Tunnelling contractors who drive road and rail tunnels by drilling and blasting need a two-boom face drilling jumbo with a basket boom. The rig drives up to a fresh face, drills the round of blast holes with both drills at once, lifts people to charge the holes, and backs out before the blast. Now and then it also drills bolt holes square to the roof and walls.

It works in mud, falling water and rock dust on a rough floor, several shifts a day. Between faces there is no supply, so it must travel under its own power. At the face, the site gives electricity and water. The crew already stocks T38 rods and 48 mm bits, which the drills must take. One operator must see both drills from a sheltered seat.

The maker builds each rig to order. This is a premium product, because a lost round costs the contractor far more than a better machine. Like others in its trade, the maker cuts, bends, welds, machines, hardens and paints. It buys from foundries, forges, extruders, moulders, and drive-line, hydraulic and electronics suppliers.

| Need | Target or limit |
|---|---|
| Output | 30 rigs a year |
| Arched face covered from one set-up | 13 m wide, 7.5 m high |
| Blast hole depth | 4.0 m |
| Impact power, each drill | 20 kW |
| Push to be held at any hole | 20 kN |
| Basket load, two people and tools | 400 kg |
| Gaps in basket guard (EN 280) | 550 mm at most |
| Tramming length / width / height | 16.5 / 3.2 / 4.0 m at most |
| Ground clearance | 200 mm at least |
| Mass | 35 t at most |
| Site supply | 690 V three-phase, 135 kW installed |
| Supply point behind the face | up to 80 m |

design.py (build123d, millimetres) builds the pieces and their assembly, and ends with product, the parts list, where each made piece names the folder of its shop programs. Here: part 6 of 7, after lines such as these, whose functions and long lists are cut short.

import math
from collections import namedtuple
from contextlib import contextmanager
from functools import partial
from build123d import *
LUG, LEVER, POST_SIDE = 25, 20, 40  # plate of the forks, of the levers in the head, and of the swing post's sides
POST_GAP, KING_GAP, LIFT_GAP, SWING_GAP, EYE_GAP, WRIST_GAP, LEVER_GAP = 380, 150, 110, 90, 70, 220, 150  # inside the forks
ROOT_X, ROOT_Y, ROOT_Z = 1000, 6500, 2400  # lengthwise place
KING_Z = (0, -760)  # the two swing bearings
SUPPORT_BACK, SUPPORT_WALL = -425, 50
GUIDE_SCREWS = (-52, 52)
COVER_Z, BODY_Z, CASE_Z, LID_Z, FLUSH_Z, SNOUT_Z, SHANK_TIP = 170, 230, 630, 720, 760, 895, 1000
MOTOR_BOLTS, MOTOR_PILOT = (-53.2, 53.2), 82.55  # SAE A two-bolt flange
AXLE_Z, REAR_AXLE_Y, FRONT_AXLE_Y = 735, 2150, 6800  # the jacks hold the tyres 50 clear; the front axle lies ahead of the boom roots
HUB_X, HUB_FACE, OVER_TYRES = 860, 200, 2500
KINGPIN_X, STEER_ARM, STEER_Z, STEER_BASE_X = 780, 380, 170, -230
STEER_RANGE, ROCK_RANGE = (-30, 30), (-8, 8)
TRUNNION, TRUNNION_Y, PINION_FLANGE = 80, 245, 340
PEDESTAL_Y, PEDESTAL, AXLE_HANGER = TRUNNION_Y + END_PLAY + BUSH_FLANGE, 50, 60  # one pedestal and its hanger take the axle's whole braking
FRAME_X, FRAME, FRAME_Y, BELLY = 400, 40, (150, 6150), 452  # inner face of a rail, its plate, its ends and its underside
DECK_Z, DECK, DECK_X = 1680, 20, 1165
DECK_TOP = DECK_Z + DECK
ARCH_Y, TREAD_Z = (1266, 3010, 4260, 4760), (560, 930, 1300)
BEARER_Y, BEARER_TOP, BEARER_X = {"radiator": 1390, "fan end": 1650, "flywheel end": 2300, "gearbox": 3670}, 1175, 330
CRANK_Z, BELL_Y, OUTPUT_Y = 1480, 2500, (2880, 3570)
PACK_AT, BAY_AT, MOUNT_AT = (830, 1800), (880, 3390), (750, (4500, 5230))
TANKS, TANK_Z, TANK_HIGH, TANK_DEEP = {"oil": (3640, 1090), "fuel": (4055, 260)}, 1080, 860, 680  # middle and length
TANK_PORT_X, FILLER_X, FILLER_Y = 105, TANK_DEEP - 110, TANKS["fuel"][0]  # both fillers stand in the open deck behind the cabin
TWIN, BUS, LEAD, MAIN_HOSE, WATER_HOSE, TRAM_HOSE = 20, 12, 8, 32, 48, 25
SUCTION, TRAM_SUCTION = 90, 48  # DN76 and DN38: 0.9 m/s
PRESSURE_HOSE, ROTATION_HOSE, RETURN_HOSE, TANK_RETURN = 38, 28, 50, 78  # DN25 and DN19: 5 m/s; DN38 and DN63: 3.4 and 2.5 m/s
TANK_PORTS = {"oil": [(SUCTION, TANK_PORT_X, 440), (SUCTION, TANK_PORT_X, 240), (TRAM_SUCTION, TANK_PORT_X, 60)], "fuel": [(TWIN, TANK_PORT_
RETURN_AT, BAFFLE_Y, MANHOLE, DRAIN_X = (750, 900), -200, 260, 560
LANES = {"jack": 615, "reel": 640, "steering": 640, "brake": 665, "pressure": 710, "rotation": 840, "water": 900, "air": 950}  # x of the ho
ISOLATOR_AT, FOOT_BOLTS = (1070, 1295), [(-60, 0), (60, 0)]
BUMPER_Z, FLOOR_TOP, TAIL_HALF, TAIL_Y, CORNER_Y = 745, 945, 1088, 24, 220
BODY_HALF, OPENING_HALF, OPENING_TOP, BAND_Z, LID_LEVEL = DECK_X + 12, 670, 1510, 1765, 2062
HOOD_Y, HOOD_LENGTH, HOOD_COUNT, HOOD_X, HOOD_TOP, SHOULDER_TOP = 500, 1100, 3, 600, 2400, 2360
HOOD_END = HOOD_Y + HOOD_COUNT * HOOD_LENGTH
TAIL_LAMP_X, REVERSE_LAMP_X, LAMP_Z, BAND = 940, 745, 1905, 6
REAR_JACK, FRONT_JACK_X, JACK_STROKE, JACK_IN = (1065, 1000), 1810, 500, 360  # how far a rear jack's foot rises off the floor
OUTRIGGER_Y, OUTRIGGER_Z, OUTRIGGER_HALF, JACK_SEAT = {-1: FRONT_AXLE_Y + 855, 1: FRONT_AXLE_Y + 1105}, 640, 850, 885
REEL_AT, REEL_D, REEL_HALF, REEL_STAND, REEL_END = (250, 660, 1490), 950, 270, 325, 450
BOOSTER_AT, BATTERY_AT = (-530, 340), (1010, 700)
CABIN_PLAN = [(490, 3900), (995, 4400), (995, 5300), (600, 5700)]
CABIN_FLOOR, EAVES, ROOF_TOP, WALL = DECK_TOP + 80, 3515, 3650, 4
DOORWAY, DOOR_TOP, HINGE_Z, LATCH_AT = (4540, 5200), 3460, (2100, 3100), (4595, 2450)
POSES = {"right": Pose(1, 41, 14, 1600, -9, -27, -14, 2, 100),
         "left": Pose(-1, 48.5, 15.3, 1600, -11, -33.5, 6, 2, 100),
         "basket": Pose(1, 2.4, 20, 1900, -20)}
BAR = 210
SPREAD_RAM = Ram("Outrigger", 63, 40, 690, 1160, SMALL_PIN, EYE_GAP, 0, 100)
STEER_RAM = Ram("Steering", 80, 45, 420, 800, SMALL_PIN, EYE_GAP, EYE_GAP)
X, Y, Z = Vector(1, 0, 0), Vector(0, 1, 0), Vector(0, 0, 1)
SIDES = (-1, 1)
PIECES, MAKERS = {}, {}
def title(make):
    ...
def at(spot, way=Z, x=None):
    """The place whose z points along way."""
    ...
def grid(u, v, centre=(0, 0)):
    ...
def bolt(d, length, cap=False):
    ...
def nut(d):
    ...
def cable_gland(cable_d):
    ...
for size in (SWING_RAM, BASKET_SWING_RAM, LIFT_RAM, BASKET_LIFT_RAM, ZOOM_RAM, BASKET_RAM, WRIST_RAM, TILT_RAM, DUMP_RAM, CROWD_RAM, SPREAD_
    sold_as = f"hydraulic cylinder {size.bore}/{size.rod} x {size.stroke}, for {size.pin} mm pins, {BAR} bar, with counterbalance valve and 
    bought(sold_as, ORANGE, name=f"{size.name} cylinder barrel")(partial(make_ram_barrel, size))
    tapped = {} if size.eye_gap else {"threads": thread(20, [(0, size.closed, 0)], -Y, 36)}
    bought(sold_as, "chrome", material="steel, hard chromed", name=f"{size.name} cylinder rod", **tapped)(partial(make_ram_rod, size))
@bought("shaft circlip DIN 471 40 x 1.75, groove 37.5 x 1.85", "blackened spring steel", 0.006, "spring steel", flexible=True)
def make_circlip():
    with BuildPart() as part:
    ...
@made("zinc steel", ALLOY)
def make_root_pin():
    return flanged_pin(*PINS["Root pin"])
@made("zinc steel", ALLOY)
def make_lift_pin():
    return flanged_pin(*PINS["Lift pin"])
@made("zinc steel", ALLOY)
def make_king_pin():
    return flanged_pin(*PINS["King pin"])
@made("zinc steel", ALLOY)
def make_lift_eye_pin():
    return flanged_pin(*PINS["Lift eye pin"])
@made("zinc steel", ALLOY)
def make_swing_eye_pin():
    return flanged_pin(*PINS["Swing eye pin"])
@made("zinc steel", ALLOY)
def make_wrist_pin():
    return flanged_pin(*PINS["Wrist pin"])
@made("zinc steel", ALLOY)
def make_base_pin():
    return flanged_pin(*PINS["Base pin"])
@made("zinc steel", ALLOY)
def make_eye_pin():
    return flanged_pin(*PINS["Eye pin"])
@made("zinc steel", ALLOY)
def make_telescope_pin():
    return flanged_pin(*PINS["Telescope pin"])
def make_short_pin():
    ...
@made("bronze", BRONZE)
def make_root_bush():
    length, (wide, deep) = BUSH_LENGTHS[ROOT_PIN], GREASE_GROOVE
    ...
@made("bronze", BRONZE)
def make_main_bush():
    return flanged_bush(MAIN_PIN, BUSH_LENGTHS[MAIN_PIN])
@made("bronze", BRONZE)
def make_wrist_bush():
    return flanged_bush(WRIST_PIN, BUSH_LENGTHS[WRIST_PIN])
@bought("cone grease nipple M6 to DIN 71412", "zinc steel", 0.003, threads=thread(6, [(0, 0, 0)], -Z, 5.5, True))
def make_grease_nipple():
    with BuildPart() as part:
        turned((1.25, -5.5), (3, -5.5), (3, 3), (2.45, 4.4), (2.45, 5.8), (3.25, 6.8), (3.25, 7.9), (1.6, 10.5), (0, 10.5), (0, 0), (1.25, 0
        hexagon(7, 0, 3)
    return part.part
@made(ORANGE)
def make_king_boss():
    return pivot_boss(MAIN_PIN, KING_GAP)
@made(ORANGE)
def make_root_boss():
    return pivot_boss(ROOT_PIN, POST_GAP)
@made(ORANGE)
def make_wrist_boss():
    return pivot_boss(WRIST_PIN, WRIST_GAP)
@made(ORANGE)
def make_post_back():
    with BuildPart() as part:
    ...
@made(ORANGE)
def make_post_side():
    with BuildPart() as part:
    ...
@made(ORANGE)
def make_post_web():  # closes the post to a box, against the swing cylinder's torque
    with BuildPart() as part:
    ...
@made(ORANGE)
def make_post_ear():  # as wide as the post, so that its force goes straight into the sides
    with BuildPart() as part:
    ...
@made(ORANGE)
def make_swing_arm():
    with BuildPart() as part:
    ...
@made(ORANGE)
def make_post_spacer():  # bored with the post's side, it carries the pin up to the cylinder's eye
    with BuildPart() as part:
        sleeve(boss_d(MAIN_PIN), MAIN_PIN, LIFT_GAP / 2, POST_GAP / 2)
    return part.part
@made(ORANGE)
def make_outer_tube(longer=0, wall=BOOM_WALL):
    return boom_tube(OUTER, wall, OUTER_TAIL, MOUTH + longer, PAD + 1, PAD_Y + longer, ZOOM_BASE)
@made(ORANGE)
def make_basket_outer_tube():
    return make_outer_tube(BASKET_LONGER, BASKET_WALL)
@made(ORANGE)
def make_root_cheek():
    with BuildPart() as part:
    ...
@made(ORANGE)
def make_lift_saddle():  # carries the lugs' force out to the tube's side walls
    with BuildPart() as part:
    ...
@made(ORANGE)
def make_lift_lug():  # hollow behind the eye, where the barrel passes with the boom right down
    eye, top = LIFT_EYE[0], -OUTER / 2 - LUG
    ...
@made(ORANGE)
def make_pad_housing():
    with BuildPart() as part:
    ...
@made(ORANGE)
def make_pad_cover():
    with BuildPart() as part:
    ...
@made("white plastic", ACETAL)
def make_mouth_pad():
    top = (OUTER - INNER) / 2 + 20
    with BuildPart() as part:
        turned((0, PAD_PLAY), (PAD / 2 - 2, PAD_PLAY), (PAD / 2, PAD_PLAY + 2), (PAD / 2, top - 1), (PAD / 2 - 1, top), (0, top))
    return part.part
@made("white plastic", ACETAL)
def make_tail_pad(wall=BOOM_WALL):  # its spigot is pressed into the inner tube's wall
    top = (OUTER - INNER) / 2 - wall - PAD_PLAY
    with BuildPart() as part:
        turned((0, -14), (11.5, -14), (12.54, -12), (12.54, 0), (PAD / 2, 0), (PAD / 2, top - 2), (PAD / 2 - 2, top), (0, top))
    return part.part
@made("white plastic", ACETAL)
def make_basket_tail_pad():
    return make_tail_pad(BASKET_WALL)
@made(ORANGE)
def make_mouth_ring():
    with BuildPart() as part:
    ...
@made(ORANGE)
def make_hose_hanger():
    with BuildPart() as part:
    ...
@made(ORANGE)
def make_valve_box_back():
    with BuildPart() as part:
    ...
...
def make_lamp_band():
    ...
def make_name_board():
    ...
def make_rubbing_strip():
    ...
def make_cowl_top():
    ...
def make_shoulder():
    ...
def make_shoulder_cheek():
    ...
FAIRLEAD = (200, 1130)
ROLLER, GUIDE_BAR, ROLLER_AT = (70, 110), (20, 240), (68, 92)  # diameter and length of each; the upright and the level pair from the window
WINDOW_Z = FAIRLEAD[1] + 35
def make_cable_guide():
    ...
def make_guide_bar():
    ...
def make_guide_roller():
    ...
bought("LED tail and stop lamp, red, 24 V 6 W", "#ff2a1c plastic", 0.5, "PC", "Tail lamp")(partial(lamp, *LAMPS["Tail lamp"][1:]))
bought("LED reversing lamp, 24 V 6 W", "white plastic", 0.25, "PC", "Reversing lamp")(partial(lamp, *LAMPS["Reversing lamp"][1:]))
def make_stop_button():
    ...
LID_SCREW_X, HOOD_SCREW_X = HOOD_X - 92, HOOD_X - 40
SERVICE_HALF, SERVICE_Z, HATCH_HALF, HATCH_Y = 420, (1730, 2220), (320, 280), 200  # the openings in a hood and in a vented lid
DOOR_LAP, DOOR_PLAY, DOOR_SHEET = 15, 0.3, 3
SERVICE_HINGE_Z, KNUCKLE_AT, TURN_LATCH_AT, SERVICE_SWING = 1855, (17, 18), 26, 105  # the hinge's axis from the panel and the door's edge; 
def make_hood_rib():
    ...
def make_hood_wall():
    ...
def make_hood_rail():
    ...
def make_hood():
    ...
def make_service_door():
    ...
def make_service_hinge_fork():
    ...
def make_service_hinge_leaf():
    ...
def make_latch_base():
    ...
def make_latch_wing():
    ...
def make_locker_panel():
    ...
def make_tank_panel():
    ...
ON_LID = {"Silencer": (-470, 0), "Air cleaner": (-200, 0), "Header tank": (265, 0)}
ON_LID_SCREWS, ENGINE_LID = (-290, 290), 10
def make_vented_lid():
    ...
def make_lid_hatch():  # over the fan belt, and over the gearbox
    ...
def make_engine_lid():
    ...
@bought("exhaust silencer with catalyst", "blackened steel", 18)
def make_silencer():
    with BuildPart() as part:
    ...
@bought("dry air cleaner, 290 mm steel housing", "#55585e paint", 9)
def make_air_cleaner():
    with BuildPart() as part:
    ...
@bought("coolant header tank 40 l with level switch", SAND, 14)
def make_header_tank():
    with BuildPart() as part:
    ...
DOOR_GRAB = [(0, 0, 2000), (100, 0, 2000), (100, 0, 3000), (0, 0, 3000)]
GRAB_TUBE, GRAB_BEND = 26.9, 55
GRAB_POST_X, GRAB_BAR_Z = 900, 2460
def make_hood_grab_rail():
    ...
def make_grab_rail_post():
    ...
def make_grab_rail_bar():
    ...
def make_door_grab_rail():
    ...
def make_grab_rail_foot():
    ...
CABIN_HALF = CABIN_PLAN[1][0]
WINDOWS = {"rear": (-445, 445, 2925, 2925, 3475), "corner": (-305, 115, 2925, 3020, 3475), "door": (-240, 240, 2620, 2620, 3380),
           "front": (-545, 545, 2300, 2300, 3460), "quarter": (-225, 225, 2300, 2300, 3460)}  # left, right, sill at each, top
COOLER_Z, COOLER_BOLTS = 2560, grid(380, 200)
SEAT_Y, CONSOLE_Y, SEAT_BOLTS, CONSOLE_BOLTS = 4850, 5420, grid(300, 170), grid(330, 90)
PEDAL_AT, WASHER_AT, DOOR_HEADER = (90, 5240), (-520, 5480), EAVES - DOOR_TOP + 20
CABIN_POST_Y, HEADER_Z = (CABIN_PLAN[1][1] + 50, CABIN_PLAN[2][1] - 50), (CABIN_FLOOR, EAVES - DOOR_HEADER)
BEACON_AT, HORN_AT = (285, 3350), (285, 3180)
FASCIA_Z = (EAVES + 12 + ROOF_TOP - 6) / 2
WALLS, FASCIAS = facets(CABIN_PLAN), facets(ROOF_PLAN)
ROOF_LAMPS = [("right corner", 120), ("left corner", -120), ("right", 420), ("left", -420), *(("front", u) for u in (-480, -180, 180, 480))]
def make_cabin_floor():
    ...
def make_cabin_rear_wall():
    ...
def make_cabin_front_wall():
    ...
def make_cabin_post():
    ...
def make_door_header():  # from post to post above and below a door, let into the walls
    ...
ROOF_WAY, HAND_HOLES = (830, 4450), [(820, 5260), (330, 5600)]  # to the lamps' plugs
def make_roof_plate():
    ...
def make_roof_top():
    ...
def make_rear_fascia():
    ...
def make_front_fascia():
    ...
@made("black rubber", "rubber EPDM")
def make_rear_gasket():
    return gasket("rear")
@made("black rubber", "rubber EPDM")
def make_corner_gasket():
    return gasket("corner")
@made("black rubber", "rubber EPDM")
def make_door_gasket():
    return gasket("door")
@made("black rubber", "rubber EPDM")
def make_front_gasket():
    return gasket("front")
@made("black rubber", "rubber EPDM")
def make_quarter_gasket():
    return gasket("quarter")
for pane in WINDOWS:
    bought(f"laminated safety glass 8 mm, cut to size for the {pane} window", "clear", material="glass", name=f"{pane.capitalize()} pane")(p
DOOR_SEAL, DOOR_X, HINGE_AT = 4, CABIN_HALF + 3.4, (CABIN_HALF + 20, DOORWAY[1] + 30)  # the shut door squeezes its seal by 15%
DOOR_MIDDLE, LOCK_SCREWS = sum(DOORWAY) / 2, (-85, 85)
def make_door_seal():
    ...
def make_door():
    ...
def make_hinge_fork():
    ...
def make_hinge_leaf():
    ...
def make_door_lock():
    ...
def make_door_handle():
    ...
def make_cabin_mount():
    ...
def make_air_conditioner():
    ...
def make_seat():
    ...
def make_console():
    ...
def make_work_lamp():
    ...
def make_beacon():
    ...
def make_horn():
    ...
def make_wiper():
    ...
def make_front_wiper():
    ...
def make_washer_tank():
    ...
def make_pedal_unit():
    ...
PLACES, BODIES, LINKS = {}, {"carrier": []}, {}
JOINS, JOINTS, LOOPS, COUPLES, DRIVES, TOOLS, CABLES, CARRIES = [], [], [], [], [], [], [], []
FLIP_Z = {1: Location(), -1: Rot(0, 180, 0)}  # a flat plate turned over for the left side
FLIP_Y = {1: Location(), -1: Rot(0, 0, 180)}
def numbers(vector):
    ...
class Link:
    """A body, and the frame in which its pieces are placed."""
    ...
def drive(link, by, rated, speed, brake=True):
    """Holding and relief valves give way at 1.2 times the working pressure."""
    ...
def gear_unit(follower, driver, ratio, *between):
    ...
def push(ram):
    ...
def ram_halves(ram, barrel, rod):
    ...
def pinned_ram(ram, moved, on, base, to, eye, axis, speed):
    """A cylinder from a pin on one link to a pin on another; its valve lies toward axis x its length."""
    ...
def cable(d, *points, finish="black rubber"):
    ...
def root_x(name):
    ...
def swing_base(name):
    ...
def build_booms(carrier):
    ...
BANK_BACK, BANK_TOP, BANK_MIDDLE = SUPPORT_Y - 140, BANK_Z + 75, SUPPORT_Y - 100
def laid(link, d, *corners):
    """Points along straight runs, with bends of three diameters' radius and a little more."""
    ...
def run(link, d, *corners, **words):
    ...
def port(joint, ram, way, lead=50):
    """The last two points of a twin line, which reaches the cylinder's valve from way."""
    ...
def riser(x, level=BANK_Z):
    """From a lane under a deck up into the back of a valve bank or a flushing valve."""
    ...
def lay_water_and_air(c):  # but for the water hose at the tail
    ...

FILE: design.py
def lay_hoses(c):
    pump, level, shaft = PACK_AT[1] + PACK_FLANGE, DECK_TOP + PACK_Z, FRAME_OUT + TANK_PORT_X
    sump = TANK_Z - TANK_HIGH / 2 + 6
    left, right, tram = ((-FRAME_OUT - u, TANKS["oil"][0] - v) for _, u, v in TANK_PORTS["oil"])
    fuel = shaft, TANKS["fuel"][0] + TANK_PORTS["fuel"][0][2]
    inlet, cooler, top = pump + PUMP_INLET[2], OIL_COOLER_AT[0] + 130, OIL_COOLER_AT[1] + 130
    run(c, SUCTION, (*left, sump), (*left, level), (-shaft, inlet, level))
    run(c, SUCTION, (*right, sump), (*right, level), (shaft, right[1], level), (shaft, inlet, level))
    run(c, TANK_RETURN, *((-RETURN_AT[0], y, RETURN_AT[1]) for y in (OIL_COOLER_AT[0] - 210, FILLER_Y)))
    case = BEARER_Y["gearbox"]  # the tramming pump works steering, jacks and booms from the diesel
    run(c, TRAM_SUCTION, (*tram, sump), (*tram, 1850), (-110, tram[1], 1850), (-110, tram[1], 1600))
    run(c, TWIN, (128, case, 1340), (128, 5800, 1340), (128, 5800, BANK_Z - 40), (128, BANK_BACK, BANK_Z - 40))
    jack, reel, steering, brake = (LANES[name] for name in ("jack", "reel", "steering", "brake"))
    lid, (exhaust, intake, header) = LID_LEVEL + ENGINE_LID, ((x, HOOD_MIDDLES[1] + y) for x, y in ON_LID.values())
    run(c, 64, (*exhaust, lid), (*exhaust, 1740), (-318, 1985, 1740), finish="stainless steel")
    run(c, 80, (*intake, lid), (*intake, 1855))
    front = BEARER_Y["radiator"] + 90
    run(c, 25, (*header, lid), (*header, 1960), (header[0], front, 1960))
    run(c, 36, (0, 1640, 1940), (0, front, 1940))
    run(c, 36, (150, 1590, 1260), (150, front, 1260))
    run(c, TWIN, (*fuel, sump), (*fuel, 1580), (500, 3800, 1555), (500, 3550, 1380), (330, 3550, 1380), (330, *FUEL_VALVE[1:]), FUEL_VALVE)  # fuel and its return
    run(c, TWIN, (-200, BANK_BACK, BANK_Z - 40), (-200, 5800, BANK_Z - 40), (-200, 5800, 1150), (-290, FRONT_AXLE_Y, 1150), (-290, FRONT_AXLE_Y, AXLE_Z + 112))  # brakes
    run(c, TWIN, *reversed(riser(brake)), (brake, 2700, LANE_Z), (brake, 2700, 1450), (300, 2700, 1450), (300, 2700, 995), (300, REAR_AXLE_Y, 995), (300, REAR_AXLE_Y, AXLE_Z + 100))
    for s, name in zip(SIDES, ("left", "right")):
        for d, y, under, lane, ahead in zip((PRESSURE_HOSE, ROTATION_HOSE), OUTLET_Y, (125, 62), (LANES["pressure"], LANES["rotation"]), (220, 150)):
            run(c, d, (s * PACK_AT[0], y, level - under), (s * PACK_AT[0], y, LANE_Z), (s * lane, y + ahead, LANE_Z), *riser(s * lane))
        bank = VALVE_BANKS[name]
        across = [(x, cooler, 1410) for x in ([bank] if s < 0 else [bank, -600])]
        run(c, RETURN_HOSE, (bank, RISER_Y, BANK_Z - 32), (bank, RISER_Y, 1410), *across, (across[-1][0], cooler, top))
        run(c, MAIN_HOSE, (s * 650, BANK_BACK + 30, BANK_TOP), (s * 650, RISER_Y, 2180), (s * 80, RISER_Y, 2180), (s * 80, RISER_Y, BANK_Z), (s * 80, BANK_BACK, BANK_Z))
        run(c, TWIN, (s * REAR_JACK[0], REAR_JACK[1], FLOOR_TOP + JACK_TOP), (s * REAR_JACK[0], REAR_JACK[1], LANE_Z + 40), (s * jack, 1080, LANE_Z + 40), (s * jack, 1210, LANE_Z), *riser(s * jack))
        rig, drop = LINKS[f"{name} outrigger"], lambda x: [(x, BANK_BACK, BANK_Z - 40), (x, 5800, BANK_Z - 40), (x, 5800, HORN_WAY[1])]
        cable(TWIN, *laid(c, TWIN, *drop(s * 170), (s * 170, *HORN_WAY), (s * 560, *HORN_WAY)), c.through(s * 800, OUTRIGGER_Y[s], 1080, X * s - Z * 0.6),
              *laid(rig, TWIN, *((FRONT_JACK_X - x, 0, JACK_SEAT + JACK_PORT - OUTRIGGER_Z) for x in (200, 75))))
        x = s * (SPREAD_BASE_X + 160)
        run(c, TWIN, *drop(x), (x, OUTRIGGER_Y[s], HORN_WAY[1]), (x, OUTRIGGER_Y[s], OUTRIGGER_Z + SPREAD_EYE[1] + 77))
    run(c, TWIN, (REEL_AT[0] - REEL_END - COVER_Z, *REEL_AT[1:]), (-reel, *REEL_AT[1:]), (-reel, 1200, LANE_Z), *riser(-reel))
    cable(TWIN, *laid(c, TWIN, *reversed(riser(steering)), (steering, 2750, LANE_Z), (steering, 2750, 1450), (360, 2750, 1450), (360, 2750, AXLE_Z + STEER_Z), (60, 2750, AXLE_Z + STEER_Z)),
          *port("steering", STEER_RAM, Z, 20))


def lay_wiring(c):  # but for the trailing cable
    def terminal(name, y, *more):
        """A cable from the front of its unit in the cabinet, through the gland plate as far as y, and on."""
        piece, k, d, _, u, z = CABINET_WAYS[name]
        x, start, z = BAY_AT[0] + DUCT_X + u, BAY_AT[1] + SWITCHGEAR[piece][k][0], DECK_TOP + z
        run(c, d, (BAY_AT[0] + CABINET_BACK + GEAR_SIZES[piece][1], start, z), (x, start, z), (x, y, z), *more)

    def pole(s, u):
        return s * (BATTERY_AT[0] + u), BATTERY_AT[1], FLOOR_TOP + 350

    def over(spot, high):
        return Vector(spot) + Z * high

    box_y, box_z, below = PACK_AT[1] + 240, DECK_TOP + PACK_Z + 290, DECK_Z - 20
    cable(44, c.through(FAIRLEAD[0], REEL_AT[1], REEL_AT[2] - 425, -Y), c.through(FAIRLEAD[0], 0, FAIRLEAD[1], -Y), c.through(480, -420, 720, X - Z - Y * 0.4),
          c.through(1100, -700, 230, X - Z * 0.45), c.through(2300, -800, 22, X), finish="#a08c3c rubber")
    run(LINKS["cable reel"], 44, (0, REEL_CORE / 2, 0), (0, 0, 0), (REEL_END - 8, 0, 0))
    terminal("mains", 2950, (1110, 2500, 1830), (1110, 1150, 1830), (990, *REEL_AT[1:]), (REEL_AT[0] + REEL_END + 160, *REEL_AT[1:]))
    terminal("right pack", 2960, (900, 2500, box_z), (900, box_y, box_z))
    terminal("left pack", 2940, (650, 2940, 2020), (-900, 2940, 2020), (-900, 2500, box_z), (-900, box_y, box_z))
    terminal("compressor", 2990, (650, 2990, 2020), (-BAY_AT[0], 2990, 2020), (-BAY_AT[0], BAY_AT[1] - 300, 2020))
    terminal("booster", 2990, (460, 2990, 1730), (460, 1200, 1730), (BOOSTER_AT[0], 1200, 1730), (BOOSTER_AT[0], BOOSTER_AT[1] + 130, 1730))
    terminal("batteries", 3000, (1140, 2700, 1740), (1140, 1150, 1740), over(pole(1, 70), 200), pole(1, 70))
    cabinet, (y, z), earth = c * Pos(*BAY_AT, DECK_TOP), EARTH_STUD, partial(run, finish="#7fa82a rubber")
    earth(cabinet, LEAD, (CABINET_BACK + 16, y, z), (CABINET_BACK + 60, y, z), (CABINET_BACK + 60, y - 60, z), (CABINET_BACK + 60, y - 60, z + 50))
    earth(cabinet, LEAD, (CABINET_BACK + 16, y, z), (-10, y, z), (-10, y, 60), (145, y, 60), (135, y, z), (CABINET_FRONT - 11, y, z))
    earth(cabinet, LEAD, (CABINET_BACK - 12, y, z), (CABINET_BACK - 40, y, z), (CABINET_BACK - 40, y, 0))
    earth(c, LEAD, (MOUNT_AT[0], SEAT_Y, DECK_TOP), (MOUNT_AT[0], SEAT_Y, DECK_TOP + 30), (MOUNT_AT[0], SEAT_Y + 120, DECK_TOP + 30), (MOUNT_AT[0], SEAT_Y + 120, CABIN_FLOOR - DECK))
    run(c, 14, pole(1, -70), over(pole(1, -70), 150), (800, 1190, 1050), (-800, 1190, 1050), over(pole(-1, -70), 150), pole(-1, -70))
    switch = Vector(-ISOLATOR_AT[0], ISOLATOR_AT[1], DECK_TOP + 70)  # the isolator lies in the earth strap
    run(c, 14, pole(-1, 70), (*pole(-1, 70)[:2], switch.Z), switch - Y * 35)
    run(c, 14, switch + X * 40, switch + X * 120, switch + X * 120 - Z * 70)
    run(c, 14, pole(1, 70), over(pole(1, 70), 90), (700, 1200, 1385), (345, 1200, 1430), (345, 1870, 1430), (235, 1870, 1430), (235, 1950, 1430))  # starter
    run(c, BUS, (32, CONSOLE_Y, CABIN_FLOOR), (32, CONSOLE_Y, below), (32, 3950, below), (290, 3750, below), (290, *ENGINE_PLUGS[0][1:]), ENGINE_PLUGS[0])  # start and throttle
    run(c, BUS, (SHIFT_PLUGS[0][0], CONSOLE_Y, CABIN_FLOOR), (SHIFT_PLUGS[0][0], CONSOLE_Y, below), SHIFT_PLUGS[0])  # gear and direction
    terminal("engine stop", 2860, (650, 2860, 2020), (330, 2860, 2020), (330, *ENGINE_PLUGS[1][1:]), ENGINE_PLUGS[1])
    terminal("gearbox stop", 3760, (640, 3760, 1800), (SHIFT_PLUGS[1][0], 3760, 1800), Vector(SHIFT_PLUGS[1]) + Y * 80, SHIFT_PLUGS[1])
    for name, x, y in (("console", -15, 3781), ("console stops", 15, 3793)):
        terminal(name, y, (640, y, 1850), (x, y, 1850), (x, 3874, 1850), (x, 3874, below), (x, CONSOLE_Y - 15, below), (x, CONSOLE_Y - 15, CABIN_FLOOR))
    run(c, BUS, (0, CONSOLE_Y + 15, CABIN_FLOOR), (0, CONSOLE_Y + 15, below), (48, 5830, below), (48, 5830, BANK_Z), (48, BANK_BACK, BANK_Z))
    stops = [(s * (OPENING_HALF - 60), TAIL_Y + 13, OPENING_TOP + 125) for s in SIDES]
    lamps = [(x, TAIL_Y - WALL, LAMP_Z) for x in (-TAIL_LAMP_X, -REVERSE_LAMP_X, REVERSE_LAMP_X, TAIL_LAMP_X)]
    for name, z, chain in (("stops", 2222, stops), ("lamps", 2208, lamps)):
        x, _, level = chain[-1]
        terminal(name, 3030, (920, 2960, z), (1060, 2850, z), (1060, 800, z), (x, 560, level), chain[-1])
        for a, b in zip(chain, chain[1:]):
            run(c, LEAD, a, Vector(a) + Y * 70, Vector(b) + Y * 70, b)
    for s in SIDES:
        run(c, BUS, (s * 780, BANK_BACK + 30, BANK_TOP), (s * 780, RISER_Y, 2230), (s * 30, RISER_Y, 2230), (s * 30, BANK_BACK + 30, BANK_TOP))
    floor, roof = CABIN_FLOOR + 20, FASCIA_Z
    studs = sorted((FASCIAS[face] * Pos(u, roof, -14) for face, u in [*ROOF_LAMPS, ("rear", 0), ("front", 0)]), key=lambda p: math.atan2(ROOF_WAY[1] - p.position.Y, -p.position.X))
    tips = [[p.position, (p * Pos(0, 0, -60)).position] for p in studs]
    run(c, BUS, (170, CONSOLE_Y, floor + 20), (ROOF_WAY[0] - 200, CONSOLE_Y, floor + 20), (ROOF_WAY[0] - 200, 4700, floor), (*ROOF_WAY, floor + 60), (*ROOF_WAY, roof), *reversed(tips[0]))
    for a, b in zip(tips, tips[1:]):
        run(c, LEAD, *a, *reversed(b))
    (x, y), nozzle = WASHER_AT, FASCIAS["front"] * Pos(0, roof, -14)
    run(c, LEAD, (PEDAL_AT[0], PEDAL_AT[1] + 60, floor + 20), (PEDAL_AT[0], CONSOLE_Y - 100, floor + 20))
    run(c, LEAD, (x + 40, y, floor + 40), (-170, y, floor + 40))
    run(c, 6, (x, y, CABIN_FLOOR + 300), (x, y, CABIN_FLOOR + 350), (-585, 5680, 2250), (-585, 5680, EAVES - 25), (-HAND_HOLES[1][0], HAND_HOLES[1][1], EAVES - 25),
        (-HAND_HOLES[1][0], HAND_HOLES[1][1], roof - 20), nozzle.position - Y * 90 - Z * 20, nozzle.position)  # washer tube
    wall = CABIN_PLAN[0][1]
    run(c, BUS, (-170, CONSOLE_Y, floor + 20), (-400, CONSOLE_Y, floor + 20), (-400, wall + 90, floor), (0, wall + 90, floor + 300), (0, wall + 90, COOLER_Z), (0, wall, COOLER_Z))
    for u, z in (BEACON_AT, HORN_AT):
        corner = WALLS["left corner"] * Pos(-u, z, -14)
        run(c, LEAD, corner.position, (corner * Pos(0, 0, -40)).position, (-ROOF_WAY[0], ROOF_WAY[1], z + 100), (-ROOF_WAY[0], ROOF_WAY[1], roof), *reversed(tips[-3]))


def weld_frame(c):
    rails = dict(zip(SIDES, c.pair(make_frame_rail, FRAME_X + FRAME / 2)))
    both_rails = list(rails.values())
    for y in (sum(ARCH_Y[2:]) / 2, HORN_Y + 170):
        c.put(make_cross_plate, Pos(0, y, 0), travel=1400, weld=both_rails)
    for s in SIDES:
        c.put(make_axle_hanger, Pos(0, REAR_AXLE_Y + s * (PEDESTAL_Y + PEDESTAL + AXLE_HANGER / 2), AXLE_Z), travel=800, weld=both_rails)
    for y in BEARER_Y.values():
        c.put(make_engine_bearer, Pos(0, y, BEARER_TOP), weld=both_rails)
    sleeves, arches, horns, gussets, decks = [], {}, [], {}, {}
    for s, rail in rails.items():
        beam = c.put(make_jack_beam, Pos(s * (REAR_JACK[0] - 100 + FRAME_OUT) / 2, REAR_JACK[1], (BELLY + FLOOR_TOP - DECK) / 2), X * s, weld=rail)
        sleeves.append(c.put(make_rear_jack_sleeve, Pos(s * REAR_JACK[0], REAR_JACK[1], FLOOR_TOP - DECK), X * s, weld=beam))
        arches[s] = [c.put(make_arch_plate, Pos(0, y, 0) * FLIP_Y[s], X * s, 900, weld=rail) for y in ARCH_Y]
        for z in TREAD_Z:
            c.put(make_tread, Pos(s * (DECK_X - 115), sum(ARCH_Y[2:]) / 2, z), X * s, weld=arches[s][2:])
        c.put(make_lower_sill, Pos(s * (DECK_X + 6), 0, 0), X * s, weld=arches[s][1:])
        horns.append(c.put(make_frame_horn, Pos(s * WEB_X, 0, 0), X * s, 900, weld=rail))
        c.put(make_axle_seat, Pos(s * WEB_X, FRONT_AXLE_Y, AXLE_Z + AXLE_PAD_Z), -Z, weld=horns[-1])
        gussets[s] = c.put(make_support_gusset, Pos(s * (FRAME_OUT + SUPPORT_WALL / 2), 0, 0), weld=[rail, horns[-1]])
    floor = c.put(make_tail_floor, Pos(0, 0, FLOOR_TOP), -Y, 1300, weld=[*both_rails, *sleeves])
    c.put(make_bumper, Pos(0, FRAME_Y[0] / 2, (BUMPER_Z + FLOOR_TOP) / 2), -Y, weld=both_rails)
    c.put(make_skirt, way=-Z, weld=both_rails)
    for s in SIDES:
        rig = c * Pos(0, OUTRIGGER_Y[s], OUTRIGGER_Z) * FLIP_Y[s]
        box = rig.put(make_outrigger_box, way=-Z, weld=horns)
        rig.put(make_mouth_doubler, Pos(SLIDER_PADS[1] - 20, 0, OUTRIGGER[1] / 2), X, weld=box)
        for v in SIDES:
            rig.put(make_box_lug, Pos(SPREAD_BASE_X, v * (EYE_GAP + LUG) / 2, 0), travel=1000, weld=box)
        decks[s] = c.put(make_deck, Pos(0, 0, DECK_Z + DECK / 2) * FLIP_Z[s], travel=900, weld=[rails[s], gussets[s], *arches[s]])
        c.put(make_reel_stand, Pos(REEL_AT) * Pos(s * REEL_STAND, 0, 0), travel=900, weld=floor)
    support = c * Pos(0, ROOT_Y, ROOT_Z)
    with c.group("boom support"):
        wall = c.put(make_support_wall, Pos(0, SUPPORT_Y, 0), weld=[*both_rails, *gussets.values(), *decks.values()])
        for name in POSES:
            lug, (x, _, z) = make_basket_swing_lug if name == "basket" else make_swing_lug, swing_base(name)
            for s in SIDES:
                support.put(lug, Pos(root_x(name) + x, 0, z + s * (SWING_GAP + LUG) / 2) * FLIP_Z[1 if x > 0 else -1], Y, weld=wall)
        plates = []
        for z in KING_Z:
            plates += [support.put(make_support_plate, Pos(0, 0, z - s * (KING_GAP + LUG) / 2), Y, weld=wall) for s in SIDES]
            support.put(make_support_strip, Pos(0, -145, z), Y, weld=plates[-2:])
        support.pair(make_support_web, WEB_X, way=Y, weld=plates[1:3])
        JOINS.extend([plates[-1], horn, "weld"] for horn in horns)
    front = c.put(make_hood_wall, Pos(0, HOOD_END, 0), travel=1000, weld=list(decks.values()))
    for s in SIDES:
        rib = c.put(make_hood_rib, Pos(0, HOOD_Y - 4, 0) * FLIP_Y[s], -Y, weld=floor)
        post = c.put(make_cowl_post, Pos(s * (DECK_X + 6), 0, 0), X * s, weld=[rib, floor])
        c.put(make_sill, Pos(s * (DECK_X + 6), 0, 0), X * s, weld=[post, decks[s]])
        c.put(make_hood_rail, Pos(0, 0, LID_LEVEL - 6) * FLIP_Z[s], weld=[rib, front])
        grab = c * Pos(0, HOOD_END + 8 + GRAB_TUBE / 2, 0) * FLIP_Y[s]
        tubes = [grab.put(make_hood_grab_rail, weld=front), grab.put(make_grab_rail_post, Pos(GRAB_POST_X, 0, 0), Y * s, weld=front)]
        grab.put(make_grab_rail_bar, Pos(0, 3 - s * (GRAB_TUBE / 2 + 3), 0), -Y * s, weld=tubes)

def fit_running_gear(c):
    line = c.hinge("drive line", (0, 0, AXLE_Z), Y)
    front, rear = c * Pos(0, FRONT_AXLE_Y, AXLE_Z), c.hinge("rear axle", (0, REAR_AXLE_Y, AXLE_Z), Y, 0, ROCK_RANGE, holds_by="load")
    knuckles = {-1: rear.hinge("left knuckle", (-KINGPIN_X, 0, 0), Z), 1: rear.hinge("steering", (KINGPIN_X, 0, 0), Z, 0, STEER_RANGE)}
    inputs = at((0, FRONT_AXLE_Y, 0), -Y), at((0, REAR_AXLE_Y, 0), Y)
    front_unit = [front.place(make_front_axle), line.place(make_axle_pinion, inputs[0])]
    rear_unit = [rear.place(make_rear_axle), line.place(make_axle_pinion, inputs[1])]
    hubs, shafts = [], {}
    for end, axle, unit in (("front", front, front_unit), ("rear", rear, rear_unit)):
        shafts[end] = axle.hinge(f"{end} axle shaft", (0, 0, 0), -X)
        unit.append(shafts[end].place(make_axle_shaft, at((0, 0, 0), X)))
        gear_unit(shafts[end], line, 1 / BEVEL_RATIO, unit[2], unit[1])
    for s, name in zip(SIDES, ("left", "right")):
        rear_unit.append(knuckles[s].place(make_steering_knuckle, FLIP_Y[s]))
        for end, on, x, unit in (("front", front, HUB_X, front_unit), ("rear", knuckles[s], HUB_X - KINGPIN_X, rear_unit)):
            hubs.append(on.hinge(f"{name} {end} wheel", (s * x, 0, 0), -X) * at((0, 0, 0), X * s))
            unit.append(hubs[-1].place(make_wheel_hub))
            gear_unit(hubs[-1], shafts[end], 1 / HUB_RATIO, unit[-1], unit[2])
    front.step(front_unit, -Z, 900)
    front.screw(bolt(24, 70), -Z, [(s * WEB_X + u, v, AXLE_PAD_Z - 30) for s in SIDES for u, v in AXLE_BOLTS])
    hanger = c * Pos(0, REAR_AXLE_Y, AXLE_Z)
    with c.group("rear axle", -Z, 1000):
        rear.step(rear_unit)
        for s, end in zip(SIDES, ("rear", "front")):
            with c.group(f"{end} pedestal", Y * s, 400):
                pedestal = hanger.put(make_axle_pedestal, Pos(0, s * (PEDESTAL_Y + PEDESTAL / 2), 0))
                hanger.put(make_axle_bush, at((0, s * PEDESTAL_Y, 0), -Y * s), -Y * s, press=pedestal)
        track = knuckles[1].hinge("track rod", (0, -STEER_ARM, STEER_Z), Z) * Pos(-KINGPIN_X, 0, 0)
        LOOPS.append({"between": [track.name, knuckles[-1].name], "at": numbers(track.spot(-KINGPIN_X, 0, 0)), "axis": [0, 0, 1]})
        with rear.group("track rod", -Y, 400):
            track.pair(make_track_rod_bush, KINGPIN_X, way=Z, press=track.put(make_track_rod))
        for knuckle in knuckles.values():
            knuckle.pin(make_short_pin, (0, -STEER_ARM, STEER_Z), Z, Y)
        rear.step(pinned_ram(STEER_RAM, knuckles[1], rear, (STEER_BASE_X, STEER_ARM, STEER_Z), knuckles[1], (0, STEER_ARM, STEER_Z), Z, 15), Y)
        rear.pin(make_short_pin, (STEER_BASE_X, STEER_ARM, STEER_Z), Z)
        knuckles[1].pin(make_short_pin, (0, STEER_ARM, STEER_Z), Z)
    for s, travel, then in ((-1, 200, [-Z * 900]), (1, 110, ())):
        hanger.screw_each(bolt(20, 100, True), Y * s, [(u, s * (PEDESTAL_Y + PEDESTAL + AXLE_HANGER), v) for u, v in PEDESTAL_BOLTS], travel, then)
    for s, place, unit in zip(SIDES, inputs, (front_unit, rear_unit)):
        line.put(make_pinion_flange, place, [Y * s * 30, -Z * 600], press=unit[1])  # splines and a nut
    crank, lay = (c.hinge(name, spot, Y) * at((0, 0, 0), Y) for name, spot in (("engine", (0, BELL_Y, CRANK_Z)), ("layshaft", (0, GEAR_Y, LAY_Z))))
    with c.group("engine and gearbox", Z, 2000):
        engine = c.step([c.place(make_diesel_engine), crank.place(make_crankshaft)])
        _, *gears = c.step([c.place(make_gearbox), crank.place(make_gearbox_input), lay.place(make_gearbox_layshaft), line.place(make_gearbox_output, at((0, OUTPUT_Y[0], 0), Y))], Y)
        c.screw_each(bolt(10, 22), Y, [(u, BELL_Y + 8, CRANK_Z + v) for u, v in BELL_HOLES], 30)
    gear_unit(lay, line, -GEAR_STEP, *gears[1:])
    gear_unit(crank, lay, -GEAR_STEP, *gears[:2])
    drive(line, engine, 580 * GEAR_STEP**2, 5500)  # top gear with the converter locked; the brakes are in the axles
    c.put(make_radiator, travel=2000)
    c.screw(bolt(20, 45), Z, [(s * BEARER_X, y, BEARER_TOP + 20) for s in SIDES for y in BEARER_Y.values()])
    for piece, ends in ((make_rear_propeller_shaft, (REAR_AXLE_Y + PINION_FLANGE, OUTPUT_Y[0])), (make_front_propeller_shaft, (OUTPUT_Y[1], FRONT_AXLE_Y - PINION_FLANGE))):
        line.put(piece, at((0, ends[0], 0), Y), -Z)
        for y, way in zip(ends, (Y, -Y)):
            for u, v in SHAFT_HOLES:
                line.screw_each(bolt(10, 22), way, [(u, y + 8 * way.Y, v)], 30, [X * 3 * u, -Z * 500])
    return hubs


def fit_wheels(hubs):
    for hub in hubs:
        hub.step([hub.place(make_wheel_rim), hub.place(make_tyre, Pos(0, 0, TYRE_Z))])
        hub.screw(bolt(20, 45), Z, [(u, v, HUB_FACE + 15) for u, v in WHEEL_HOLES])


def fit_jack(name, seat):
    rod = seat.slide(f"{name} jack", (0, 0, JACK_IN), -Z, JACK_IN + seat.spot().Z - JACK_DROP, (0, JACK_STROKE))
    drive(rod, seat.step([seat.place(make_jack_barrel), rod.place(make_jack_rod)], Z, 2600), BAR / 10 * math.pi * 125**2 / 4, 60)
    seat.screw(bolt(16, 45, True), Z, [(u, v, 25) for u, v in JACK_BOLTS])
    rod.joint(f"{name} foot", "ball", (0, 0, BALL_Z - JACK_DROP), Z, 0, (-FOOT_TILT, FOOT_TILT), {"slack": True, "after": {rod.name: -100}})
    foot = Link(f"{name} foot", rod.frame * Pos(0, 0, -JACK_DROP))
    foot.put(make_jack_foot, way=-Z)
    for s in SIDES:
        foot.put(make_foot_keeper, Pos(0, 0, FOOT) * FLIP_Y[s], X * s, 150)
    foot.screw(bolt(8, 20), Z, [(u, v, FOOT + FOOT_KEEPER[1]) for u, v in FOOT_SCREWS])


def fit_jacks(c):
    for s, name in zip(SIDES, ("left", "right")):
        fit_jack(f"{name} rear", c * Pos(s * REAR_JACK[0], REAR_JACK[1], FLOOR_TOP))
        box = c * Pos(0, OUTRIGGER_Y[s], OUTRIGGER_Z) * FLIP_Y[s]
        rig = box.slide(f"{name} outrigger", (-SPREAD_RAM.stroke, 0, 0), X, SPREAD_RAM.stroke, (0, SPREAD_RAM.stroke))
        halves = ram_halves(SPREAD_RAM, *(link * at((x, 0, SPREAD_EYE[1]), Z, -Y) for link, x in ((box, SPREAD_BASE_X), (rig, SPREAD_EYE[0] - SPREAD_RAM.closed))))
        drive(rig, box.step(halves, X, 1700), push(SPREAD_RAM), 150)
        box.pin(make_short_pin, (SPREAD_BASE_X, 0, SPREAD_EYE[1]), Y * s, -Z)
        with rig.group(f"{name} outrigger", X, 1500):
            beam = rig.put(make_outrigger_beam)
            seat = rig * Pos(FRONT_JACK_X, 0, JACK_SEAT - OUTRIGGER_Z)
            seat.put(make_jack_flange, weld=seat.put(make_front_jack_sleeve, Pos(0, 0, -DECK), X, weld=beam))
            lugs = [rig.put(make_beam_lug, Pos(SPREAD_EYE[0], v * (EYE_GAP + LUG) / 2, 0), weld=beam) for v in SIDES]
            rig.put(make_rod_seat, at((SPREAD_EYE[0], 0, SPREAD_EYE[1]), X), weld=lugs)
            for x in SLIDER_PADS:
                for v in SIDES:
                    face = rig * at((x, 0, v * SLIDER[1] / 2), Z * v)
                    face.put(make_wear_plate, Pos(0, 0, WEAR_SHIM), weld=face.put(make_wear_shim, weld=beam))
            for spot, way in slider_pads():
                rig.put(make_pad_shim, at(spot, way), way)
                rig.put(make_outrigger_pad, at(spot, way), way, press=beam)
        rig.screw(bolt(20, 45), X, [(SPREAD_EYE[0] + LUG, 0, SPREAD_EYE[1])], 47)
        fit_jack(f"{name} front", seat)
        with seat.group(f"{name} jack guard"):
            seat.put(make_jack_cap, Pos(0, 0, JACK_TOP), weld=seat.put(make_jack_guard, Pos(0, 0, 1)))
        seat.screw(bolt(12, 30), Z, [(u, 0, JACK_TOP + 10) for u in CAP_SCREWS])


def bolt_down(link, piece, spots, way=Z, travel=1600):
    link.put(piece, way=way, travel=travel)
    link.screw_each(bolt(12, 30), Z, [(u, v, 12) for u, v in spots], then=way if isinstance(way, list) else ())


def fit_power(c):
    for s, name in zip(SIDES, TANKS):
        tank = c * Pos(s * FRAME_OUT, TANKS[name][0], TANK_Z) * FLIP_Y[s]
        with tank.group(f"{name} tank", X, 1000):
            back = tank.put(f"{name.capitalize()} tank back")
            shell = tank.put(f"{name.capitalize()} tank shell", way=X, weld=back)
            if name == "oil":
                tank.put(make_tank_baffle, Pos(0, BAFFLE_Y, 0), -Y, weld=[back, shell])
            for v, end in zip(SIDES, (make_tank_return_end if name == "oil" else make_tank_end, make_tank_end)):
                tank.put(end, Pos(0, v * (TANKS[name][1] / 2 - 12), 0), Y * v, weld=[back, shell])
            tank.put(make_drain_plug, at((DRAIN_X, 0, -TANK_HIGH / 2), -Z), -Z, weld=shell)
            if name == "oil":
                tank.put(make_cleaning_cover, at((TANK_DEEP, 0, 0), X), X)
                tank.screw(bolt(6, 14), X, [(TANK_DEEP + 8, u, v) for u, v in MANHOLE_SCREWS])
        tank.screw(bolt(16, 45, True), X, [(10, u, v) for u, v in tank_bolts(name)])
        filler = tank * Pos(FILLER_X, FILLERS[name], TANK_HIGH / 2)
        filler.put(make_tank_filler)
        filler.screw(bolt(6, 14), Z, [(0, v, 6) for v in GUIDE_SCREWS], 300)
        pack = c * Pos(s * PACK_AT[0], PACK_AT[1], DECK_TOP)
        with pack.group(f"power pack {(s + 3) // 2}", [Z * 20, X * s * 900]):
            pack.put(make_power_pack_motor)
            pack.put(make_hydraulic_pump, at((0, PACK_FLANGE, PACK_Z), Y, -X * s), Y)
            pack.screw(bolt(12, 35, True), Y, [(u, PACK_FLANGE + 16, PACK_Z + v) for u, v in PUMP_HOLES])
        pack.screw(bolt(20, 70), -Z, [(u, v, -DECK) for u, v in PACK_BOLTS], 160, [X * s * 1200])
        for u, v in PACK_BOLTS:
            pack.screw_each(nut(20), Z, [(u, v, 25)], 30, [Y * math.copysign(450, v)])
        bolt_down(c * Pos(s * BATTERY_AT[0], BATTERY_AT[1], FLOOR_TOP), make_battery, BATTERY_BOLTS)
    bolt_down(c * Pos(-BAY_AT[0], BAY_AT[1], DECK_TOP), make_compressor, BAY_BOLTS)
    cabinet = c * Pos(*BAY_AT, DECK_TOP)
    with cabinet.group("cabinet"):
        base = cabinet.put(make_cabinet_base)
        sides = [cabinet.put(make_cabinet_side, Pos(0, s * (CABINET[1] / 2 - 6), 0), weld=base) for s in SIDES]
        shell = cabinet.put(make_cabinet_shell, weld=[base, *sides])
        for s, piece, side in zip(SIDES, (make_rear_gland_plate, make_front_gland_plate), sides):
            cabinet.put(piece, Pos(0, s * (CABINET[1] + GLAND_PLATE) / 2, 0), Y * s, weld=side)
        for z, across in zip(CABINET_RAIL_Z, (base, shell)):
            cabinet.put(make_cabinet_rail, Pos(-CABINET_BACK, 0, z), X, weld=[across, *sides])
        for *_, d, s, u, z in sorted(CABINET_WAYS.values(), key=lambda way: -way[2]):
            cabinet.screw(cable_gland(d), Y * s, [(DUCT_X + u, s * (CABINET[1] / 2 + GLAND_PLATE), z)])
        cabinet.screw(bolt(10, 22), -X, [(CABINET_BACK - 6, *EARTH_STUD)])
        cabinet.screw(nut(10), X, [(CABINET_BACK, *EARTH_STUD)])
        for piece, spots in SWITCHGEAR.items():
            for y, z in spots:
                cabinet.put(piece, at((CABINET_BACK, y, z), X), X)
                cabinet.screw(bolt(6, 14), X, [(CABINET_BACK + 8, y, z + v) for v in GEAR_SCREWS])
        with cabinet.group("cabinet door", X):
            door = cabinet * Pos(CABINET_FRONT, 0, 0)
            door.put(make_cabinet_gasket, way=-X, glue=door.put(make_cabinet_door))
            door.screw(bolt(6, 14), X, [(3, *EARTH_STUD)])
            door.screw(nut(6), -X, [(0, *EARTH_STUD)])
            handle = door * at((3, *HANDLE_AT), X)
            handle.put(make_breaker_handle)
            handle.screw(bolt(6, 20), Z, [(0, v, 8) for v in HANDLE_SCREWS])
            handle.screw(nut(6), -Z, [(0, v, -3) for v in HANDLE_SCREWS])
        door.screw(bolt(6, 20), X, [(3, y, z) for y, z in CABINET_SCREWS])
    cabinet.screw(bolt(12, 30), Z, [(u, v, 12) for u, v in BAY_BOLTS])
    bolt_down(c * at((-FRAME_OUT, *OIL_COOLER_AT), -X), make_oil_cooler, COOLER_FEET)
    for x in VALVE_BANKS.values():
        bolt_down(c * at((x, SUPPORT_Y, BANK_Z), -Y), make_valve_bank, BANK_BOLTS, Y)
    for s in SIDES:
        bolt_down(c * at((s * FLUSHING_AT[0], SUPPORT_Y, FLUSHING_AT[1]), -Y), make_flushing_valve, FLUSHING_BOLTS, Y)
    bolt_down(c * Pos(-ISOLATOR_AT[0], ISOLATOR_AT[1], DECK_TOP), make_battery_isolator, FOOT_BOLTS)


def fit_reel(c):
    reel, stand = c.hinge("cable reel", REEL_AT, X) * at((0, 0, 0), X), c * Pos(REEL_AT)
    with c.group("cable reel", -Y):
        core = reel.put(make_reel_core)
        stubs = {s: reel.put(piece, at((0, 0, 0), Z * s), Z * s, weld=reel.put(make_reel_flange, Pos(0, 0, s * REEL_HALF), Z * s, weld=core))
                 for s, piece in zip(SIDES, (make_reel_stub, make_hollow_reel_stub))}
        reel.put(make_cable_coil, way="wound")
    for s, case, rotor in zip(SIDES, (make_orbital_motor, make_slip_ring_case), (make_orbital_rotor, make_slip_ring_rotor)):
        seat, end = REEL_STAND + LUG / 2, stand * FLIP_Y[s] * Pos(REEL_END, 0, 0)
        c.step([stand.place(make_reel_bearing, at(X * s * seat, X * s)), reel.place(make_reel_bearing_ring, at(Z * s * seat, Z * s), press=stubs[s])], X * s, 140)  # and two set screws
        stand.screw(bolt(16, 50), X * s, [(s * (seat + 25), u, v) for u, v in BEARING_BOLTS])
        if s < 0:
            reel.put(make_parallel_key, Pos(0, 0, s * REEL_KEY), X, 60, press=stubs[s])
        end.put(make_reel_bracket, way=[X * 45, Z * 1400])
        end.screw(bolt(12, 30), Z, [(u, v, FLOOR_TOP - REEL_AT[2] + 12) for u, v in BRACKET_BOLTS])
        halves = end.step([end.place(case, at((0, 0, 0), -X)), reel.place(rotor, at(Z * s * REEL_END, -Z * s), press=[stubs[s]] if s > 0 else [])], [X * 75, Z * 1400])
        end.screw(bolt(12, 35, True), X, [(16, u, 0) for u in MOTOR_BOLTS])
        if s < 0:
            drive(reel, halves, 160, 200, False)  # relieved at 90 bar, to spare the cable
    bolt_down(c * Pos(*BOOSTER_AT, FLOOR_TOP), make_water_booster, BOOSTER_BOLTS, -Y)


def glaze(face, wall, name, side=1):
    rubber = face.put(f"{name.capitalize()} gasket", Pos(0, 0, 1.5) * FLIP_Z[side], glue=wall)
    face.put(f"{name.capitalize()} pane", Pos(0, 0, 7) * FLIP_Z[side], glue=rubber)


def fit_cabin(c):
    mounts, over_sill = [(s * MOUNT_AT[0], y) for s in SIDES for y in MOUNT_AT[1]], Z * (DOOR_HEADER + 10)
    with c.group("cabin"):
        floor = c.put(make_cabin_floor, Pos(0, 0, CABIN_FLOOR))
        rear_posts, front_posts = (c.pair(make_cabin_post, CABIN_HALF - WALL - 40, y, CABIN_FLOOR, weld=floor) for y in CABIN_POST_Y)
        rear = c.put(make_cabin_rear_wall, way=-Y, travel=900, weld=[floor, *rear_posts])
        front = c.put(make_cabin_front_wall, way=Y, travel=900, weld=[floor, *front_posts])
        sills, headers = ([c.put(make_door_header, Pos(s * (CABIN_HALF - WALL / 2), 0, z), X * s, weld=posts) for s, *posts in zip(SIDES, rear_posts, front_posts)] for z in HEADER_Z)
        JOINS.extend([sill, floor, "weld"] for sill in sills)
        roof = c.put(make_roof_plate, Pos(0, 0, EAVES), weld=[rear, front, *rear_posts, *front_posts, *headers])
        c.put(make_roof_top, Pos(0, 0, ROOF_TOP - 6), weld=[c.put(piece, weld=roof) for piece in (make_rear_fascia, make_front_fascia)])
        cooler = c * WALLS["rear"] * Pos(0, COOLER_Z, 0)
        cooler.put(make_air_conditioner)
        cooler.screw_each(bolt(10, 22), -Z, [(u, v, -WALL) for u, v in COOLER_BOLTS], DOOR_MIDDLE - CABIN_PLAN[0][1])
        c.screw(make_cabin_mount, -Z, [(x, y, CABIN_FLOOR - DECK) for x, y in mounts])
        c.screw_each(bolt(20, 45), Z, [(x, y, CABIN_FLOOR) for x, y in mounts], 1400)
        for piece, (x, y), spots in ((make_washer_tank, WASHER_AT, FOOT_BOLTS), (make_console, (0, CONSOLE_Y), CONSOLE_BOLTS), (make_pedal_unit, PEDAL_AT, FOOT_BOLTS)):
            bolt_down(c * Pos(x, y, CABIN_FLOOR), piece, spots, [over_sill, Y * (DOOR_MIDDLE - y), X * (1500 - x)])
        bolt_down(c * Pos(0, SEAT_Y, CABIN_FLOOR), make_seat, SEAT_BOLTS, [over_sill, X * 1600])
        doors = {}
        for s, name in zip(SIDES, ("left", "right")):
            grab = c * Pos(s * (CABIN_HALF + 6), CABIN_PLAN[1][1] + 50, 0) * FLIP_Y[s]
            grab.put(make_door_grab_rail, way=X, weld=[grab.put(make_grab_rail_foot, at(DOOR_GRAB[k], X), X, weld=rear) for k in (0, -1)])
            axis, knuckles = (s * HINGE_AT[0], HINGE_AT[1], 0), [f"Hinge {half}-{s + 2}" for half in ("fork", "leaf")]
            door = c.hinge(f"{name} door", axis, Z * s, 0, (0, 180), holds_by=knuckles, after={f"{name} door handle": 90}) * Pos(-Vector(axis))
            leaf = door.place(make_door, Pos(s * (DOOR_X + WALL / 2), 0, 0))
            with c.group(f"{name} door", X * s):
                c.step([leaf])
                door.put(make_door_seal, Pos(s * (DOOR_X - DOOR_SEAL / 2), 0, 0), -X * s, glue=leaf)
                for z in HINGE_Z:
                    place = Pos(axis) * Pos(0, 0, z) * FLIP_Z[s]
                    c.step([c.place(make_hinge_fork, place, weld=front), door.place(make_hinge_leaf, place, weld=leaf)], X * s)
            doors[name] = s, door, leaf
        for name, (s, door, leaf) in doors.items():
            lock = door * at((s * (DOOR_X + WALL), *LATCH_AT), X * s)
            halves = [f"Door {half}-{(s + 3) // 2}" for half in ("lock", "handle")]
            handle = lock.hinge(f"{name} door handle", (0, 0, 0), Z, holds_by=halves)  # a quarter turn between the latch's own stops
            lock.step([lock.place(make_door_lock), handle.place(make_door_handle)], [X * 28, Z * 300])
            lock.screw(bolt(6, 20), Z, [(0, v, 8) for v in LOCK_SCREWS])
            lock.screw_each(nut(6), -Z, [(0, v, -WALL) for v in LOCK_SCREWS], 80, [X * 250 + Y * s * 550, Z * 600])
            glaze(door * at((s * (DOOR_X + WALL), DOOR_MIDDLE, 0), X * s, Y * s), leaf, "door")
        corner = c * WALLS["left corner"]
        for piece, (u, z) in ((make_beacon, BEACON_AT), (make_horn, HORN_AT)):
            corner.put(piece, Pos(-u, z, 0))
            corner.screw_each(nut(10), -Z, [(-u, z, -WALL)], 20, [X * 380, Z * 600])
        for name, face in WALLS.items():
            if name.split()[-1] in WINDOWS:
                glaze(c * face, rear if face.position.Y < SEAT_Y else front, name.split()[-1], -1 if "left" in name else 1)
        for face, u in ROOF_LAMPS:
            (c * FASCIAS[face]).put(make_work_lamp, Pos(u, FASCIA_Z, 0))
        for face, piece in (("rear", make_wiper), ("front", make_front_wiper)):
            (c * FASCIAS[face]).put(piece, Pos(0, FASCIA_Z, 0))
    for x, y in mounts:
        c.screw_each(bolt(20, 45), -Z, [(x, y, DECK_Z)], 150, [X * x])


def hang_door(link, name, piece, place, wall, face, half):
    """A door over an opening in a wall. face lies on the wall: x outward, y toward the hinge; half is from the opening's middle to its edge."""
    edge, on = half + DOOR_LAP, link * face
    knuckle, catch = on * Pos(KNUCKLE_AT[0], edge + KNUCKLE_AT[1], 0), on * at((0, -edge - TURN_LATCH_AT, 0), X)
    hinge, latch = [knuckle.place(make_service_hinge_fork, weld=wall)], [catch.place(make_latch_base, weld=wall)]
    door = knuckle.hinge(name, (0, 0, 0), Z, 0, (0, SERVICE_SWING), holds_by=hinge, after={f"{name} latch": 90})
    leaf, = on.step([Link(name, link.frame).place(piece, place)], X)
    hinge.append(door.place(make_service_hinge_leaf, weld=leaf))
    latch.append(catch.hinge(f"{name} latch", (0, 0, 0), Z, holds_by=latch).place(make_latch_wing))
    for unit in (hinge, latch):
        on.step(unit, X)


def fit_covers(c):
    with c.group("tail cowl", -Y):
        band = c.put(make_lamp_band)
        top = c.put(make_cowl_top, Pos(0, 0, LID_LEVEL), weld=band)
        corners = [c.put(make_tail_corner, Pos(0, 0, (FLOOR_TOP + BAND_Z) / 2) * FLIP_Z[s], -Z, weld=band) for s in SIDES]
        for s in SIDES:
            hump = c * Pos(s * (TAIL_HALF + HOOD_X) / 2, 0, 0)
            hump.put(make_shoulder, weld=[top, *hump.pair(make_shoulder_cheek, (TAIL_HALF - HOOD_X - WALL) / 2, way=Z, weld=top)])
        skin = c * Pos(0, TAIL_Y - WALL, 0)
        board = skin.put(make_name_board, way=-Y, weld=corners)
        skin.put(make_rubbing_strip, Pos(0, WALL - BAND, BAND_Z), -Y, weld=band)
        guide = skin.put(make_cable_guide, way=Y, weld=board)
        for s in SIDES:
            window, r = skin * Pos(FAIRLEAD[0], 0, WINDOW_Z), GUIDE_BAR[0] / 2
            for spot, axis, way in (((s * ROLLER_AT[0], -r, 0), Z, -Y), ((0, 12 + r, s * ROLLER_AT[1]), X, Y)):
                name, bar = f"cable roller {len(PLACES.get('Guide bar', [])) + 1}", window * at(spot, axis)
                with window.group(name, way, 300):
                    bar.put(make_guide_bar, weld=guide)
                    bar.hinge(name, (0, 0, 0), Z).put(make_guide_roller)
            skin.screw(make_stop_button, -Y, [(s * (OPENING_HALF - 60), -8, OPENING_TOP + 125)])
            for piece, (x, _, high) in LAMPS.items():
                skin.put(piece, at((s * x, WALL - BAND, LAMP_Z), -Y), -Y)
                skin.screw(bolt(6, 14), -Y, [(s * x, WALL - BAND - 8, LAMP_Z + v * (high / 2 + 14)) for v in SIDES])
    for y, bay, s in zip(HOOD_MIDDLES, BAYS, (1, 0, -1)):
        lid, way, thick = c * Pos(0, y, LID_LEVEL), [Z * 150, -Y * 4000], 6 if s else ENGINE_LID
        if s:
            with c.group(f"{bay} lid", way):
                lid *= FLIP_Y[s]
                hang_door(lid, f"{bay} hatch", make_lid_hatch, Pos(0, HATCH_Y, thick + DOOR_PLAY), lid.put(make_vented_lid), at((0, HATCH_Y, thick), Y, Z), HATCH_HALF[0])
        else:
            lid.put(make_engine_lid, way=way)
        c.screw(bolt(10, 22), Z, [(u, v, LID_LEVEL + thick) for u, v in grid(LID_SCREW_X, HOOD_SCREWS[1], (0, y))])
    for s, name in zip(SIDES, ("left", "right")):
        c.screw(bolt(10, 22), X * s, [(s * (BODY_HALF + WALL), y, z) for y, z in COWL_SCREWS])
        for y, bay in zip(HOOD_MIDDLES, BAYS):
            hood = c * Pos(0, y, 0) * FLIP_Y[s]
            with hood.group(f"{name} {bay} hood", Z + X * 0.1):
                hang_door(hood, f"{name} {bay} service door", make_service_door, Location(), hood.put(make_hood), Pos(BODY_HALF + 3, 0, SERVICE_HINGE_Z), SERVICE_HALF)
            hood.screw(bolt(10, 22), X, [(BODY_HALF + 3, v, DECK_TOP - 25) for v in HOOD_SCREWS])
            hood.screw(bolt(10, 22), Z, [(HOOD_SCREW_X, v, LID_LEVEL + 3) for v in HOOD_SCREWS])
        for piece, spots in ((make_locker_panel, LOCKER_SCREWS), (make_tank_panel, PANEL_SCREWS)):
            c.put(piece, Pos(s * (BODY_HALF + 1.5), 0, 0), X * s)
            c.screw(bolt(10, 22), X * s, [(s * (BODY_HALF + 3), y, z) for y, z in spots])
    for piece, (x, y) in ON_LID.items():
        foot = c * Pos(x, HOOD_MIDDLES[1] + y, LID_LEVEL + ENGINE_LID)
        foot.put(piece)
        foot.screw(bolt(10, 22), Z, [(0, v, 10) for v in ON_LID_SCREWS])


def build_jumbo():
    carrier = Link("carrier")
    weld_frame(carrier)
    fit_jacks(carrier)
    hubs = fit_running_gear(carrier)
    fit_reel(carrier)
    fit_power(carrier)
    fit_covers(carrier)
    fit_cabin(carrier)
    build_booms(carrier)
    fit_wheels(hubs)
    lay_hoses(carrier)
    lay_water_and_air(carrier)
    lay_wiring(carrier)

def copies(piece):
    shape = MAKERS[title(piece)]()
    return [place * shape for place in PLACES[title(piece)]]


def aim(name, **values):
    joints = {"swing": "swing", "lift": "lift", "zoom": "telescope", "tilt": "levelling" if name == "basket" else "head tilt",
              "slew": "head swing", "roll": "roll-over", "dump": "feed tilt", "crowd": "feed extension"}
    return {f"{name} {joints[key]}": round(value - getattr(POSES[name], key), 1) for key, value in values.items()}


def drills(**values):
    return {f"{name} {key.replace('_', ' ')}": value for name in ("left", "right") for key, value in values.items()}


if __name__ == "__main__":
    build_jumbo()
